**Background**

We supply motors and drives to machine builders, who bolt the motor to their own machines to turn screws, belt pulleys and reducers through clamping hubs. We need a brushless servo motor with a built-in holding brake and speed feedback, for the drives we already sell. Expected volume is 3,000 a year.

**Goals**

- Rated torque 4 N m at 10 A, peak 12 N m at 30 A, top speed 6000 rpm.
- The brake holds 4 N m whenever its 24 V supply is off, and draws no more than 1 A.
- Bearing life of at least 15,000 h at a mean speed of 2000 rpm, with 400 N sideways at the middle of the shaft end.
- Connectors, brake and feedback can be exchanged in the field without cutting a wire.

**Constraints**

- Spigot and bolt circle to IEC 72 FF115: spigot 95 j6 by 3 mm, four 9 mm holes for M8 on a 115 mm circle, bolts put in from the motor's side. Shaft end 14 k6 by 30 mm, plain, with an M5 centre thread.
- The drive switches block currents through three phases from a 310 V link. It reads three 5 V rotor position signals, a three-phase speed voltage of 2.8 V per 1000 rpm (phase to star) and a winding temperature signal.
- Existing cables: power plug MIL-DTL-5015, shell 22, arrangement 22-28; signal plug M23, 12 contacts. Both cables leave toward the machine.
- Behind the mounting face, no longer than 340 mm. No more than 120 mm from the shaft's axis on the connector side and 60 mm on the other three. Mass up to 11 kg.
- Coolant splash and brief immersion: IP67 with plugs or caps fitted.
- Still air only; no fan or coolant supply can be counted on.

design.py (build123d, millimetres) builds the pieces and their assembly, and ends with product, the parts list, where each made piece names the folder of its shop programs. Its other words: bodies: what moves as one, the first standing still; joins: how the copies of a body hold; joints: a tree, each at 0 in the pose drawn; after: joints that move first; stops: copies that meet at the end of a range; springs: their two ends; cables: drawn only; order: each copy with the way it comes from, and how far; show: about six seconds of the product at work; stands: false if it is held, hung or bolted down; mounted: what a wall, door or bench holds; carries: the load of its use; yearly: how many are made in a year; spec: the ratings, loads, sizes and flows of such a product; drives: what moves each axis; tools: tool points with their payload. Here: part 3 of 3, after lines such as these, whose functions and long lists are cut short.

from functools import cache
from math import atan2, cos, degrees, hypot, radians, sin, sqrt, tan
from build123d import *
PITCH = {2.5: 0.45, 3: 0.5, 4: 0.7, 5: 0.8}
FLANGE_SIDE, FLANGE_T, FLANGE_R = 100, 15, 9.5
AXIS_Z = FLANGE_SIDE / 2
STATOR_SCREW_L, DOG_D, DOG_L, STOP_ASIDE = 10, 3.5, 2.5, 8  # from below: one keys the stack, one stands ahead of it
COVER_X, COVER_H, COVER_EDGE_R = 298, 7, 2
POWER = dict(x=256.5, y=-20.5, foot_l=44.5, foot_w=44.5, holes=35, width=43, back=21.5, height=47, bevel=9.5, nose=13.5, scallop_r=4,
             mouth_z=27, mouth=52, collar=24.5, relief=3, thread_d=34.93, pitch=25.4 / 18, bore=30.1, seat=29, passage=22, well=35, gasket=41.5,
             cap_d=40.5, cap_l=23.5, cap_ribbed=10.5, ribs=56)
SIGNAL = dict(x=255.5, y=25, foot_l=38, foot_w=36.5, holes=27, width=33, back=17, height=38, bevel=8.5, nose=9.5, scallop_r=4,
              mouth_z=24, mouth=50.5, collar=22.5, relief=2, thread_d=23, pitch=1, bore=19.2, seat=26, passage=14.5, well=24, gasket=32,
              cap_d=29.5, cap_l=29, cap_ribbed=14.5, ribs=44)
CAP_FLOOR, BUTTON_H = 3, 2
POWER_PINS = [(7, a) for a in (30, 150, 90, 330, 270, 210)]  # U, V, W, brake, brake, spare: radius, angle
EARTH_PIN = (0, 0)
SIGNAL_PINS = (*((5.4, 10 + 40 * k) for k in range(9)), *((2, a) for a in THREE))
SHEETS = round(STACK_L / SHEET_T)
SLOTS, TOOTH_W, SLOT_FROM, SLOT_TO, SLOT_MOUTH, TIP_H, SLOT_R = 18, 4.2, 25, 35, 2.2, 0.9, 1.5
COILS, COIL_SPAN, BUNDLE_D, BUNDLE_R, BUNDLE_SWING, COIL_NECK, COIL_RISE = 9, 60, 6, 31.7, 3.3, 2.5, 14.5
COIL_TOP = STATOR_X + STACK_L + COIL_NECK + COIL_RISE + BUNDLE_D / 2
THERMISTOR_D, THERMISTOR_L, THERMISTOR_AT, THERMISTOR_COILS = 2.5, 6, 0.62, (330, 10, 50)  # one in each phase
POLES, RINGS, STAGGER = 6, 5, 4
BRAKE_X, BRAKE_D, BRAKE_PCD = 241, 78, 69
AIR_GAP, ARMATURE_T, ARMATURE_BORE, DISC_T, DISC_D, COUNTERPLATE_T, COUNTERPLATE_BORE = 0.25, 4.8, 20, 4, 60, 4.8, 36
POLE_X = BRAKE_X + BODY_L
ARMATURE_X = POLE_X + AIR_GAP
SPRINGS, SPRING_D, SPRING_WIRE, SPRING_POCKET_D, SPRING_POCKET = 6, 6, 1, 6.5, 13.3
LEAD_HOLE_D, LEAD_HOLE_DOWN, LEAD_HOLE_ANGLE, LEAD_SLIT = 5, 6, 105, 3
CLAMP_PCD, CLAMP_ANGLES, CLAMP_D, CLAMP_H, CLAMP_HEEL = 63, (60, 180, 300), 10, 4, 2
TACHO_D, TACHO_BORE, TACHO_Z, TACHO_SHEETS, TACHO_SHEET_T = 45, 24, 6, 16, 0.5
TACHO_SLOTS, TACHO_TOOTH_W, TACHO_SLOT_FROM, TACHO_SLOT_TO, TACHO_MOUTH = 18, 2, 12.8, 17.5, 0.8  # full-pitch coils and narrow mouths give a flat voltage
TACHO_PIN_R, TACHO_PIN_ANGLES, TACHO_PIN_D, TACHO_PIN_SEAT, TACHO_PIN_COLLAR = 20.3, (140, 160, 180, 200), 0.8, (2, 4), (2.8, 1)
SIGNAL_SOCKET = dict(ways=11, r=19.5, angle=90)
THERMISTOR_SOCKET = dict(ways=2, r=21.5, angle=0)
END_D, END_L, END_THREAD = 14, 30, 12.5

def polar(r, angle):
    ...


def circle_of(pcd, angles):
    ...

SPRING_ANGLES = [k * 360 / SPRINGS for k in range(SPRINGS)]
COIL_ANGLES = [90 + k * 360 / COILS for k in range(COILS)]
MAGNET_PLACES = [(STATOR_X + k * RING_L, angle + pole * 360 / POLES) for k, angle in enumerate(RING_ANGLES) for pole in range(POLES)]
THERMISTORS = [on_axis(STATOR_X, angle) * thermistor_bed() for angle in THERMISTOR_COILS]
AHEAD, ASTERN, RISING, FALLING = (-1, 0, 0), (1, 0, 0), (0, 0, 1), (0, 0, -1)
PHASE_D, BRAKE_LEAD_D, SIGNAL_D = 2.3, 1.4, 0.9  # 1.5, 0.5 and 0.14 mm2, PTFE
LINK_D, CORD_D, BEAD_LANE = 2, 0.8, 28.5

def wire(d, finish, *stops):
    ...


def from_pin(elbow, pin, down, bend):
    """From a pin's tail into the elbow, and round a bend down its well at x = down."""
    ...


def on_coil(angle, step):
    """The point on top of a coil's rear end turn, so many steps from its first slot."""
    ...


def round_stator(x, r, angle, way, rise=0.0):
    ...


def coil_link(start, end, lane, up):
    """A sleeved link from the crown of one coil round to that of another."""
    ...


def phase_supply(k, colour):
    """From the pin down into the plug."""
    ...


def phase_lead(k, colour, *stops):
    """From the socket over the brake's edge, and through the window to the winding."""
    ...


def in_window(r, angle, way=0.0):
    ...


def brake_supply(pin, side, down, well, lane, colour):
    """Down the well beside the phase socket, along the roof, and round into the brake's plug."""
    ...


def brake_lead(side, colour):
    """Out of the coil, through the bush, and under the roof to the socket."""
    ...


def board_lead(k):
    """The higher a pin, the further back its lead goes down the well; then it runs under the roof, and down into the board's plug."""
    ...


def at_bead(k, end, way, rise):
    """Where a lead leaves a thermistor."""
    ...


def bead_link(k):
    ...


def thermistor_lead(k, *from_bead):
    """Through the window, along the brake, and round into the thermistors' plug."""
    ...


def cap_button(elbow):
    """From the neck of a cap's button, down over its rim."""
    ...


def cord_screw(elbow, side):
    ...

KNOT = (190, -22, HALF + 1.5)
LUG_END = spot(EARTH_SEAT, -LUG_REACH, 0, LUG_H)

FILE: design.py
# Three rails, all from the outside drive, which also holds their fuses, the current limit and the stop circuit.
#   Motor: block commutation from a 310 V link, 10 A (30 A peak). Power pins 1-3, 1.5 mm2, through the phase plug to the coils at 90, 130 and 170 degrees;
#     each phase runs on through two more coils to the star point.
#   Brake: 24 V 0.7 A from the drive's brake output. Power pins 4-5, 0.5 mm2, through the brake's plug to the coil, which has its varistor potted in. Pin 6 is spare.
#   Hall sensors: 5 V 30 mA. Signal pins 7 (ground), 8 (supply) and 5, 6, 9 (outputs) to the board's plug.
#   Tachogenerator: signal pins 1-3 (phases) and 4 (star point) through the same plug and the board; by the Hall signals the drive takes each phase on its flat top.
#   Thermistors: three in series, through their own plug and the board to signal pins 10-11 and the drive's temperature input.
#     Pin 12 is spare; the cable's screen ends on the elbow.
#   Earth: the centre pin, 1.5 mm2, to the lug on its own screw in the rear housing. Housing, flange, cover and elbows lie on each other
#     with bare metal faces, and serrated washers bite through the paint of cover and elbows.
# An elbow is wired on the bench, and its leads end in plugs and the lug; the 60 of slack that fold into its well are not drawn
cables = [
    phase_supply(0, "black plastic"),
    phase_lead(0, "black plastic", ((240, -20.5, 35.5), (-0.6, 0.1, -0.8)), in_window(30, 130), (on_coil(130, 4), AHEAD)),
    phase_supply(1, "brown plastic"),
    phase_lead(1, "brown plastic", ((244, -25, 35), (-0.75, -0.2, -0.65)), ((237.5, -26, 26.5), (-0.55, 0, -0.8)), in_window(32, 143, 0.4), (on_coil(170, 3), (-1, -0.2, -0.7))),
    phase_supply(2, "grey plastic"),
    phase_lead(2, "grey plastic", ((247, -19.5, 39.5), (-1, 0.4, 0.1)), ((235.5, -13.5, 33), (-0.65, 0.2, -1)), in_window(29.5, 115), (on_coil(90, 6), AHEAD)),
    wire(PHASE_D, "green plastic", *from_pin(POWER, EARTH_PIN, 248, 8)[:2], ((256, -14, 78), (0.4, 0.5, -1)), (LUG_END, FALLING)),
    brake_supply(POWER_PINS[3], 1, 243, 246, (-28.5, 41.2), "red plastic"), brake_lead(1, "red plastic"),
    brake_supply(POWER_PINS[4], -1, 241.5, 243, (-26.6, 42.6), "blue plastic"), brake_lead(-1, "blue plastic"),
    coil_link(90, -30, 26.5, 6), coil_link(330, 210, 27, 1.5),
    coil_link(130, 250, 26.5, 5.5), coil_link(250, 370, 38, 2),
    coil_link(170, 290, 38, -1), coil_link(290, 410, 38, -1),
    coil_link(210, 370, 31, 6.5), coil_link(10, 50, BUNDLE_R, 4),  # star point
    *[board_lead(k) for k in range(SIGNAL_SOCKET["ways"])],
    bead_link(0), bead_link(1),
    thermistor_lead(0, at_bead(0, -1, 0.3, 1), round_stator(COIL_TOP + 2, 27, 0, 1), round_stator(COIL_TOP + 3, 25.5, 30, 1)),
    thermistor_lead(1, at_bead(2, 1, 0, 1)),
    # The caps' cords, of braided nylon
    wire(CORD_D, "black fabric", *cap_button(POWER), (KNOT, (-0.5, -1, -0.1)), ((212, -32, 55), (1, 0, 0.4)), cord_screw(POWER, -1)),
    wire(CORD_D, "black fabric", (KNOT, (-1, -0.6, 0)), ((181, -42, 49.5), (0, -1, -0.6)), ((181, -50.5, 35), FALLING), ((188, -50.3, -42), FALLING)),
    wire(CORD_D, "black fabric", *cap_button(SIGNAL), ((188, 0, 51), (-0.6, -1, 0)), ((160, -28, 50), (-1, -0.1, 0)), ((140, -20, 50), (0, 1, 0)), ((160, -12, 50), (1, 0.3, 0)),
         ((205, 24, 55), (1, 0.7, 0.2)), cord_screw(SIGNAL, 1)),
]


# ================================================================ Product

def copies(name, count, first=1):
    return [f"{name}-{k}" for k in range(first, first + count)]


def made(folder, material, finish, **more):
    return {"folder": folder, "material": material, "finish": finish, **more}


def bought(name, material, finish, grams, **more):
    return {"bought": name, "material": material, "finish": finish, "grams": grams, **more}


def put(names, way, travel):
    return {"put": [names] if isinstance(names, str) else names, "from": way, "travel": travel}


def in_place(name, how):
    return {"put": [name], "in_place": how}


def mouth_thread(elbow):
    return [{"male": True, "d": elbow["thread_d"], "pitch": elbow["pitch"], "from": [-elbow["mouth"], 0, elbow["mouth_z"]], "to": [-elbow["collar"] - elbow["relief"], 0, elbow["mouth_z"]]}]


def cap_thread(elbow):
    return [{"male": False, "d": elbow["thread_d"], "pitch": elbow["pitch"], "from": [0, 0, CAP_FLOOR - elbow["cap_l"]], "to": [0, 0, 0]}]


def elbow_steps(name, pins, *more):
    """An elbow gets its contacts and their leads on the bench."""
    contacts = {"group": f"{name} contacts", "steps": [{"put": [f"{name} insert-1"]}, put(pins, AHEAD, 20), *more]}
    return [{"group": f"{name} connector", "steps": [{"put": [f"{name} elbow-1"]}, contacts, put(f"@{name} contacts", AHEAD, 35)]}, put(f"@{name} connector", RISING, 20)]


def outward(angle, length=1):
    return [0, *polar(length, angle)]


LAMINATIONS, TACHO_LAMINATIONS, MAGNETS = copies("Stator lamination", SHEETS), copies("Tacho lamination", TACHO_SHEETS), copies("Rotor magnet", POLES * RINGS)
POWER_CONTACTS, SIGNAL_CONTACTS = [*copies("Power pin", len(POWER_PINS)), "Earth pin-1"], copies("Signal pin", len(SIGNAL_PINS))
TAIL_SLEEVES, TAPES, BEADS = copies("Tail sleeve", len(POWER_PINS)), copies("Phase tape", 2 * COILS), copies("Thermistor", len(THERMISTOR_COILS))
TACHO_LINERS, TACHO_PINS = copies("Tacho liner", TACHO_SLOTS), copies("Tacho pin", len(TACHO_PIN_ANGLES))
PAINT = "#17171a paint"
ELECTRICAL_STEEL = "electrical steel M400-50A"  # bonding varnish on both faces insulates the sheets from each other

product = {
    "name": "Brushless servo motor with holding brake",
    "yearly": 3000,
    "pieces": {
        "Housing": made("housing", "aluminium 6063-T6", PAINT),
        "Front flange": made("front_flange", "aluminium A380", PAINT, inside="aluminium"),  # face, spigot and recess are bare, the notches black
        "Rear housing": made("rear_housing", "aluminium A356", PAINT),
        "Rear cover": made("rear_cover", "aluminium A380", PAINT),
        "Power elbow": made("power_elbow", "aluminium A380", "#232327 paint", threads=mouth_thread(POWER)),
        "Signal elbow": made("signal_elbow", "aluminium A380", "#232327 paint", threads=mouth_thread(SIGNAL)),
        # 60 Shore A; the metal faces meet when a gasket is squeezed by a fifth
        "Cover gasket": made("cover_gasket", "rubber FKM", "black rubber"),
        "Power gasket": made("power_gasket", "rubber FKM", "black rubber"),

        "Signal gasket": made("signal_gasket", "rubber FKM", "black rubber"),
        "Stator lamination": made("stator_lamination", ELECTRICAL_STEEL, "steel"),
        "Shaft": made("shaft", "alloy steel 42CrMo4", "steel"),
        "Rotor core": made("rotor_core", "sintered steel", "steel"),
        "Balancing plate": made("balancing_plate", "brass C360", "brass"),
        "Bearing retainer": made("bearing_retainer", "structural steel S355", "zinc steel"),
        "Flinger": made("flinger", "stainless steel 420", "stainless steel"),  # from tempered bar, for its press fit
        "Brake body": made("brake_body", "free-cutting steel 11SMnPb30", "zinc steel"),
        "Brake armature": made("brake_armature", "mild steel S235", "steel"),
        "Brake counterplate": made("brake_counterplate", "mild steel S235", "steel"),
        "Brake disc": made("brake_disc", "bakelite", "brown plastic"),
        "Brake hub": made("brake_hub", "steel C45", "steel"),
        "Brake spacer": made("brake_spacer", "free-cutting steel 11SMnPb30", "steel"),
        "Brake spring": made("brake_spring", "spring steel", "steel"),
        "Tacho housing": made("tacho_housing", "aluminium 6061-T6", "aluminium"),
        "Tacho lamination": made("tacho_lamination", ELECTRICAL_STEEL, "steel"),
        "Tacho hub": made("tacho_hub", "free-cutting steel 11SMnPb30", "steel"),
        "Hall board": made("hall_board", "FR4", "green plastic"),
        "Stator coil": bought("enamelled copper wire 4 x 0.67, class H, 15 turns", "copper", "copper", 77),  # 60 strands drawn as one bundle
        "Slot liner": bought("aramid slot liner 0.25", "aramid paper", "#e8dfc0 plastic", 1),
        "Slot wedge": bought("glass laminate slot wedge 0.8", "glass laminate", "#c9b458 plastic", 1),
        "Lacing": bought("polyester lacing tape 6 x 0.5", "fabric", "white fabric", 1),
        "Phase tape": bought("glass-cloth insulating tape 0.25, class H", "glass fabric", "white fabric", 0.09),
        "Thermistor": bought("bead of a triple PTC winding thermistor 155 C, DIN 44082", "epoxy", "blue plastic", 0.06),
        "Rotor magnet": bought("Sm2Co17 arc magnet R22.2 x 3 x 27.5, 1.1 T", "samarium cobalt", "nickel", 12.3),
        "Bandage": bought("glass-fibre epoxy banding tape 0.3", "glass fibre", "#d8d2a8 plastic", 11),
        "Brake coil": bought("potted brake coil 24 V 0.7 A 17 W, class H, with varistor", "copper", "copper", 145),
        "Lead bush": bought("sleeve grommet 3.4 x 5 x 9", "silicone", "black rubber", 0.15),
        "Brake socket": bought("keyed socket with ear, 2 ways, pitch 2.5, 3 A, 150 C", "PPS-GF40", "black plastic", 0.7),
        "Brake plug": bought("keyed plug, 2 ways, pitch 2.5, 3 A, 150 C", "PPS-GF40", "black plastic", 0.3),
        "Phase socket": bought("keyed socket with ear, 3 ways, pitch 5, 600 V 20 A, 150 C", "PPS-GF40", "black plastic", 2),
        "Phase plug": bought("keyed plug, 3 ways, pitch 5, 600 V 20 A, 150 C", "PPS-GF40", "black plastic", 1.8),
        "Window edging": bought("U-section edge trim for a 3.5 wall, cut to length", "silicone", "black rubber", 0.5),
        "Tacho winding": bought("enamelled copper wire 0.125, nine coils of 150 turns in star", "copper", "copper", 9),  # coils and links drawn as one body
        "Tacho liner": bought("aramid slot liner 0.15", "aramid paper", "#e8dfc0 plastic", 0.02),
        "Tacho pin": bought("PTFE-insulated press-in terminal 0.8 for a 2 hole", "brass", "tin", 0.08),
        "Tacho magnet": bought("six-pole bonded SmCo ring magnet 22.4 x 17 x 13, 0.6 T", "samarium cobalt", "dark grey plastic", 13),  # the voltage drifts 4 % in 90 K
        "Diffuser sleeve": bought("precision steel sleeve 23 x 0.3 x 13", "steel", "steel", 2),
        "Hall sensor": bought("Hall latch DRV5013ADE in flat TO-92, 5 V, 150 C", "epoxy", "black plastic", 0.1),
        "Board socket": bought("Molex Pico-Lock socket, 11 ways, 150 C", "LCP", "black plastic", 0.3),
        "Board plug": bought("Molex Pico-Lock plug, 11 ways, 150 C", "PA46", "black plastic", 0.25),
        "Thermistor socket": bought("Molex Pico-Lock socket, 2 ways, 150 C", "LCP", "black plastic", 0.1),
        "Thermistor plug": bought("Molex Pico-Lock plug, 2 ways, 150 C", "PA46", "black plastic", 0.06),
        "Servo clamp": bought("servo-mount clamp for M3", "stainless steel", "stainless steel", 2),
        "Earth lug": bought("angled ring lug M4, 1.5 mm2", "copper", "tin", 1),
        # Serrated washers are drawn flat
        "Earth washer": bought("serrated lock washer DIN 6798 A 4.3", "spring steel", "zinc steel", 0.15),
        "Cover washer": bought("serrated lock washer DIN 6798 A 4.3", "spring steel", "blackened steel", 0.15),
        "Elbow washer": bought("serrated lock washer DIN 6798 A 3.2", "spring steel", "blackened steel", 0.06),
        "Power insert": bought("connector insert MIL-DTL-5015 22-28, 7 ways, 500 V", "PBT-GF30 V0", "dark grey plastic", 10),
        "Signal insert": bought("connector insert M23, 12 ways", "PBT-GF30 V0", "dark grey plastic", 4.5),
        "Power pin": bought("solder pin contact size 12, 23 A, 41 A peak", "brass", "silver", 1.3),
        "Earth pin": bought("solder pin contact size 12, first to make, 23 A", "brass", "silver", 1.35),
        "Tail sleeve": bought("PVDF heat-shrink sleeve 4.8 x 5, 175 C", "PVDF", "clear", 0.03),
        "Signal pin": bought("solder pin contact 1 mm for M23, 7 A", "brass", "gold", 0.4),
        "Power cap": bought("protective screw cap 1 3/8-18 UNEF", "PA6", "#1b1b1e plastic", 11, threads=cap_thread(POWER)),
        "Signal cap": bought("protective screw cap M23 x 1", "PA6", "#1b1b1e plastic", 9, threads=cap_thread(SIGNAL)),
        # The hub screws leave the front bearing 35 outside: with 400 N on the shaft it lasts 20,000 h at a mean of 2000 rpm, 7,000 h at 6000
        # Both bearings are sealed and greased for life; balls and seals are drawn with the outer ring
        "Front bearing inner ring": {"bought": "BEARING 6003"},
        "Front bearing outer ring": {"bought": "BEARING 6003"},
        "Rear bearing inner ring": {"bought": "BEARING 6202"},
        "Rear bearing outer ring": {"bought": "BEARING 6202"},
        "Shaft seal": bought("double-lip radial shaft seal 16 x 32 x 7, stainless spring", "rubber FKM", "black rubber", 6),
        "Hub seal": bought("bonded sealing washer 4.5 x 7 x 1", "steel", "zinc steel", 0.15),  # its rubber lip is not drawn
        "Front O-ring": {"bought": "ORING 86x2", "material": "rubber FKM"},
        "Rear O-ring": {"bought": "ORING 80x2", "material": "rubber FKM"},
        "Wave spring": bought("gap-type wave spring for a 35 bore, four waves, 3.2 free, 89 N at 2", "spring steel", "steel", 0.8, flexible=True),
        "Front circlip": bought("circlip DIN 471 17 x 1", "spring steel", "blackened steel", 0.8, flexible=True),
        "Rear circlip": bought("circlip DIN 471 15 x 1", "spring steel", "blackened steel", 0.7, flexible=True),
        "Brake circlip": bought("circlip DIN 471 12 x 1", "spring steel", "blackened steel", 0.5, flexible=True),
        "Rotor key": bought("parallel key 4 x 4 x 130, round ends, key steel DIN 6880", "steel C45", "steel", 16),
        "Brake key": bought("parallel key DIN 6885 A 4 x 4 x 8", "steel C45", "steel", 0.9),
        "Tacho key": bought("parallel key DIN 6885 A 3 x 3 x 8", "steel C45", "steel", 0.5),
        "Tacho washer": bought("shaft end washer 4.3 x 14 x 2", "steel C45", "blackened steel", 2.2),
        "Dowel": {"bought": "ISO2338 3x10"},
        "Tacho dowel": {"bought": "ISO2338 2x6"},
        # Class 8.8, with threadlocker unless on a serrated washer: M4 to 2 N m, elbow screws to 0.9, clamp, socket and board screws to 0.4
        "Stator screw": bought("dog-point set screw ISO 4028 M5 x 10, with thread sealant", "steel", "blackened steel", 1,
                               threads=[{"male": True, "d": 5, "pitch": PITCH[5], "from": [0, 0, DOG_L], "to": [0, 0, STATOR_SCREW_L]}]),
        "Housing screw": {"bought": "ISO4762 M4x20", "finish": "blackened steel"},
        "Cover screw": {"bought": "ISO4762 M4x12", "finish": "blackened steel"},
        "Hub screw": {"bought": "ISO4762 M4x22", "finish": "zinc steel"},
        "Brake screw": {"bought": "ISO4762 M4x35"},
        "Spacer screw": {"bought": "ISO4762 M4x25"},
        "Socket screw": {"bought": "ISO7045 M3x8"},
        "Tacho screw": {"bought": "ISO4762 M4x12"},
        "Clamp screw": {"bought": "ISO4762 M3x8"},
        "Board screw": {"bought": "ISO7045 M2.5x6"},
        "Earth screw": {"bought": "ISO7045 M4x8"},
        "Elbow screw": {"bought": "ISO7045 M3x12", "finish": "blackened steel"},
    },
    "bodies": {
        "frame": ["Housing-1"],
        # The brake disc also floats a tenth along its hexagon
        "rotor": ["Shaft-1", "Rotor key-1", *copies("Balancing plate", 2), *copies("Rotor core", RINGS), *MAGNETS, "Bandage-1", "Front bearing inner ring-1", "Rear bearing inner ring-1",
                  "Front circlip-1", "Rear circlip-1", "Flinger-1", "Brake key-1", "Brake hub-1", "Brake circlip-1", "Brake disc-1",
                  "Tacho key-1", "Tacho hub-1", "Tacho magnet-1", "Diffuser sleeve-1", "Tacho washer-1", "Tacho screw-1"],
        "armature": ["Brake armature-1"],
    },
    "joins": [
        # Both stacks are baked from varnished sheets; the housing is shrunk over the stator, and the winding is impregnated.
        *[[a, b, "glue"] for stack in (LAMINATIONS, TACHO_LAMINATIONS) for a, b in zip(stack, stack[1:])],
        [LAMINATIONS[-1], "Housing-1", "press"],
        *[[liner, f"Stator coil-{(k - 3) // 2 % COILS + 1 if k % 2 else (k - 6) // 2 % COILS + 1}", "glue"] for k, liner in enumerate(copies("Slot liner", SLOTS))],
        *[[liner, LAMINATIONS[-1], "glue"] for liner in copies("Slot liner", SLOTS)],
        *[[wedge, liner, "glue"] for wedge, liner in zip(copies("Slot wedge", SLOTS), copies("Slot liner", SLOTS))],
        *[[tape, f"Stator coil-{k % COILS + 1}", "glue"] for k, tape in enumerate(TAPES)],
        *[[lacing, tape, "glue"] for lacing, tape in zip(copies("Lacing", 2), TAPES[::COILS])],
        *[[bead, f"Stator coil-{COIL_ANGLES.index(90 + (angle - 90) % 360) + 1}", "glue"] for bead, angle in zip(BEADS, THERMISTOR_COILS)],
        # Plates and cores slide on and are bonded; the tacho's magnet is set to its keyway in a jig, and the clamps trim the timing by 10 degrees each way
        *[[name, "Shaft-1", "glue"] for name in (*copies("Balancing plate", 2), *copies("Rotor core", RINGS))],
        *[[name, "Shaft-1", "press"] for name in ("Front bearing inner ring-1", "Rear bearing inner ring-1", "Flinger-1")],
        *[[magnet, f"Rotor core-{k // POLES + 1}", "glue"] for k, magnet in enumerate(MAGNETS)],
        *[["Bandage-1", name, "glue"] for name in (MAGNETS[0], *copies("Balancing plate", 2))],
        *[[f"{name} circlip-1", "Shaft-1", "snap"] for name in ("Front", "Rear", "Brake")],
        ["Shaft seal-1", "Front flange-1", "press"],
        ["Dowel-1", "Housing-1", "press"],
        ["Brake coil-1", "Brake body-1", "glue"],
        ["Lead bush-1", "Brake body-1", "press"],
        ["Tacho magnet-1", "Tacho hub-1", "glue"],
        ["Diffuser sleeve-1", "Tacho magnet-1", "glue"],
        [TACHO_LAMINATIONS[0], "Tacho housing-1", "glue"],
        ["Tacho dowel-1", "Tacho housing-1", "press"],
        *[[liner, name, "glue"] for liner in TACHO_LINERS for name in (TACHO_LAMINATIONS[-1], "Tacho winding-1")],
        *[[pin, name, join] for pin in TACHO_PINS for name, join in ((TACHO_LAMINATIONS[-2], "press"), ("Tacho winding-1", "solder"))],
        *[[name, "Hall board-1", "solder"] for name in (*copies("Hall sensor", 3), "Board socket-1", "Thermistor socket-1", *TACHO_PINS)],
        *[[f"{name} plug-1", f"{name} socket-1", "press"] for name in ("Board", "Thermistor", "Brake", "Phase")],  # they latch
        ["Wave spring-1", "Rear housing-1", "press"],
        *[[name, "Rear housing-1", "snap"] for name in copies("Window edging", 2)],
        # Inserts and pins go in wet with sealant, so the mouths are tight without their caps
        ["Power insert-1", "Power elbow-1", "glue"],
        ["Signal insert-1", "Signal elbow-1", "glue"],
        *[[pin, "Power insert-1", "press"] for pin in POWER_CONTACTS],
        *[[pin, "Signal insert-1", "press"] for pin in SIGNAL_CONTACTS],
        *[[sleeve, pin, "press"] for sleeve, pin in zip(TAIL_SLEEVES, POWER_CONTACTS)],
    ],
    "joints": [
        {"name": "shaft", "type": "hinge", "on": "frame", "moves": "rotor", "at": [0, 0, AXIS_Z], "axis": [1, 0, 0], "after": {"brake": AIR_GAP}},
        {"name": "brake", "type": "slide", "on": "frame", "moves": "armature", "at": [ARMATURE_X, 0, AXIS_Z], "axis": [-1, 0, 0], "range": [0, AIR_GAP]},
    ],
    "stops": [
        {"joint": "brake", "at": 0, "between": ["Brake armature-1", "Brake disc-1"]},
        {"joint": "brake", "at": AIR_GAP, "between": ["Brake armature-1", "Brake body-1"]},
    ],
    "springs": [{"copy": name, "from": ["armature", [ARMATURE_X, u, AXIS_Z + v]], "to": ["frame", [POLE_X - SPRING_POCKET, u, AXIS_Z + v]]}
                for name, (u, v) in zip(copies("Brake spring", SPRINGS), circle_of(BRAKE_PCD, SPRING_ANGLES))],
    "drives": [
        # The winding gives 0.4 N m an ampere with warm magnets, and up to 272 V of back EMF at 6000 rpm with cold ones
        # The brake's six springs press with 310 N on two faces at a radius of 27.6, and hold 5.1 N m at a friction of 0.3, for a rating of 4
        # At 150 C and 21.6 V its coil pulls with about 650 N at a gap of 0.25, 550 at 0.3 and 370 at 0.4
        # Spacers are sorted for a gap of 0.2 to 0.3, which a feeler gauge reads at the rim; at 0.4 the unit is changed
        {"joint": "shaft", "by": ["Stator coil-1", "Rotor magnet-1"], "rated": 4, "peak": 12, "speed": 36000, "brake": True},
    ],
    "tools": [{"on": "Shaft-1", "at": [-END_L / 2, 0, AXIS_Z], "payload_kg": 0}],  # a bare shaft: its loads are the side force and the torque below
    "cables": cables,
    "order": [
        {"put": ["Housing-1"]},
        {"group": "stator", "steps": [
            {"put": LAMINATIONS[:1]}, *[put(name, ASTERN, 2) for name in LAMINATIONS[1:]],
            put(copies("Slot liner", SLOTS), ASTERN, 150),
            *[in_place(name, "wound") for name in copies("Stator coil", COILS)],
            put(copies("Slot wedge", SLOTS), ASTERN, 170),
            *[in_place(name, "wound") for name in TAPES],
            *[put(bead, list(place.z_axis.direction), 10) for bead, place in zip(BEADS, THERMISTORS)],
            *[in_place(name, "tied") for name in copies("Lacing", 2)]]},
        put("@stator", AHEAD, 210),
        put(copies("Stator screw", 2), FALLING, 15),
        put("Front O-ring-1", AHEAD, 10),
        {"group": "rotor", "steps": [
            {"put": ["Shaft-1"]},
            put("Balancing plate-1", ASTERN, 245),
            put("Rotor key-1", RISING, 10),
            *[put(name, ASTERN, 245) for name in copies("Rotor core", RINGS)],
            put("Balancing plate-2", ASTERN, 105),
            *[put(name, outward(angle), 10) for name, (_, angle) in zip(MAGNETS, MAGNET_PLACES)],
            in_place("Bandage-1", "wound"),
            put("Bearing retainer-1", AHEAD, 60),
            put(["Front bearing inner ring-1", "Front bearing outer ring-1"], AHEAD, 60),
            put("Front circlip-1", AHEAD, 45),
            put(["Rear bearing inner ring-1", "Rear bearing outer ring-1"], ASTERN, 75),
            put("Rear circlip-1", ASTERN, 65),
            put("Brake key-1", RISING, 10),
            put("Front flange-1", AHEAD, 60),
            put(copies("Hub seal", 3), AHEAD, 15),
            put(copies("Hub screw", 3), AHEAD, 35)]},
        put("@rotor", AHEAD, 290),
        put(copies("Housing screw", 8), AHEAD, 30),
        put(["Dowel-1", "Rear O-ring-1"], ASTERN, 75),
        {"group": "rear end", "steps": [{"put": ["Rear housing-1"]}, put(["Wave spring-1", *copies("Window edging", 2)], AHEAD, 20)]},
        put("@rear end", ASTERN, 75),
        put(copies("Housing screw", 4, 9), ASTERN, 80),
        put("Phase socket-1", RISING, 20),  # drawn up through the well on its leads, and set down on the ledge
        put("Socket screw-2", RISING, 20),
        # The brake is stacked with its pole face up, and its own three screws close it
        {"group": "brake", "steps": [
            {"put": ["Brake body-1"]},
            put("Brake coil-1", ASTERN, 20),
            put("Lead bush-1", outward(LEAD_HOLE_ANGLE), 15),
            put([*copies("Brake spring", SPRINGS), *copies("Brake spacer", 3)], ASTERN, 20),
            *[put(f"Brake {name}-1", ASTERN, 20) for name in ("armature", "disc", "counterplate", "socket")],
            put([*copies("Spacer screw", 3), "Socket screw-1"], ASTERN, 30)]},
        put("@brake", ASTERN, 65),
        put(copies("Brake screw", 3), ASTERN, 75),
        put("Brake hub-1", ASTERN, 40),
        put("Brake circlip-1", ASTERN, 30),
        put("Tacho key-1", RISING, 10),
        {"group": "tacho rotor", "steps": [{"put": ["Tacho hub-1"]}, put("Tacho magnet-1", ASTERN, 15), put("Diffuser sleeve-1", ASTERN, 15)]},
        put("@tacho rotor", ASTERN, 25),
        put("Tacho washer-1", ASTERN, 15),
        put("Tacho screw-1", ASTERN, 25),
        {"group": "tacho stator", "steps": [
            {"put": ["Tacho housing-1"]},
            put("Tacho dowel-1", outward(0), 10),
            {"group": "tacho stack", "steps": [
                {"put": TACHO_LAMINATIONS[:1]}, *[put(name, ASTERN, 2) for name in TACHO_LAMINATIONS[1:]],
                put([*TACHO_LINERS, *TACHO_PINS], ASTERN, 12),
                in_place("Tacho winding-1", "wound")]},
            put("@tacho stack", ASTERN, 20),
            {"group": "board", "steps": [{"put": ["Hall board-1"]}, put(copies("Hall sensor", 3), AHEAD, 10), put(["Board socket-1", "Thermistor socket-1"], ASTERN, 10)]},
            put("@board", ASTERN, 15),
            put(copies("Board screw", 3), ASTERN, 10)]},
        put("@tacho stator", ASTERN, 30),
        *[{"put": [name], "path": [outward(angle, 2), [30, 0, 0]]} for name, angle in zip(copies("Servo clamp", 3), CLAMP_ANGLES)],
        put(copies("Clamp screw", 3), ASTERN, 30),
        put("Thermistor plug-1", outward(THERMISTOR_SOCKET["angle"]), 8),
        put(["Power gasket-1", "Signal gasket-1"], RISING, 10),
        # Each elbow is held beside its well while the ends of its leads are fitted
        *[put(f"Earth {name}-1", RISING, 25) for name in ("lug", "washer", "screw")],
        put("Phase plug-1", RISING, 20),
        put("Brake plug-1", ASTERN, 12),
        put("Board plug-1", RISING, 8),
        *elbow_steps("Power", POWER_CONTACTS, put(TAIL_SLEEVES, ASTERN, 10)),
        *elbow_steps("Signal", SIGNAL_CONTACTS),
        put(copies("Elbow washer", 8), RISING, 50),
        put(copies("Elbow screw", 8), RISING, 55),
        put("Cover gasket-1", ASTERN, 10),
        put("Rear cover-1", ASTERN, 10),
        put(copies("Cover washer", 4), ASTERN, 10),
        put(copies("Cover screw", 4), ASTERN, 20),
        put("Shaft seal-1", AHEAD, 45),
        put("Flinger-1", AHEAD, 35),
        put(["Power cap-1", "Signal cap-1"], AHEAD, 30),
    ],
    "show": [
        {"move": {"brake": AIR_GAP}, "seconds": 0.5},
        {"move": {"shaft": 1440}, "seconds": 2.5},
        {"move": {"shaft": 1260}, "seconds": 0.8},
        {"move": {"shaft": 0}, "seconds": 1.7},
        {"move": {"brake": 0}, "seconds": 0.5},
    ],
    "carries": [{"on": ["Shaft-1"], "newtons": 400}],
    "stands": False,
    "mounted": ["Front flange-1"],
    "spec": {
        "grams": 9000,
        "size": [COVER_X + COVER_H + END_L, FLANGE_SIDE, 156],
        "volts": 310,  # the motor's link; brake and sensors have rails of their own, 24 and 5 V
        "watts": 2500,  # rated torque at top speed, an upper bound
        "ip": 67,
        "mates": [["Front flange-1", "PCD 115"]],
        "loads": [{"joint": "shaft", "newton_metres": 12}],
    },
}
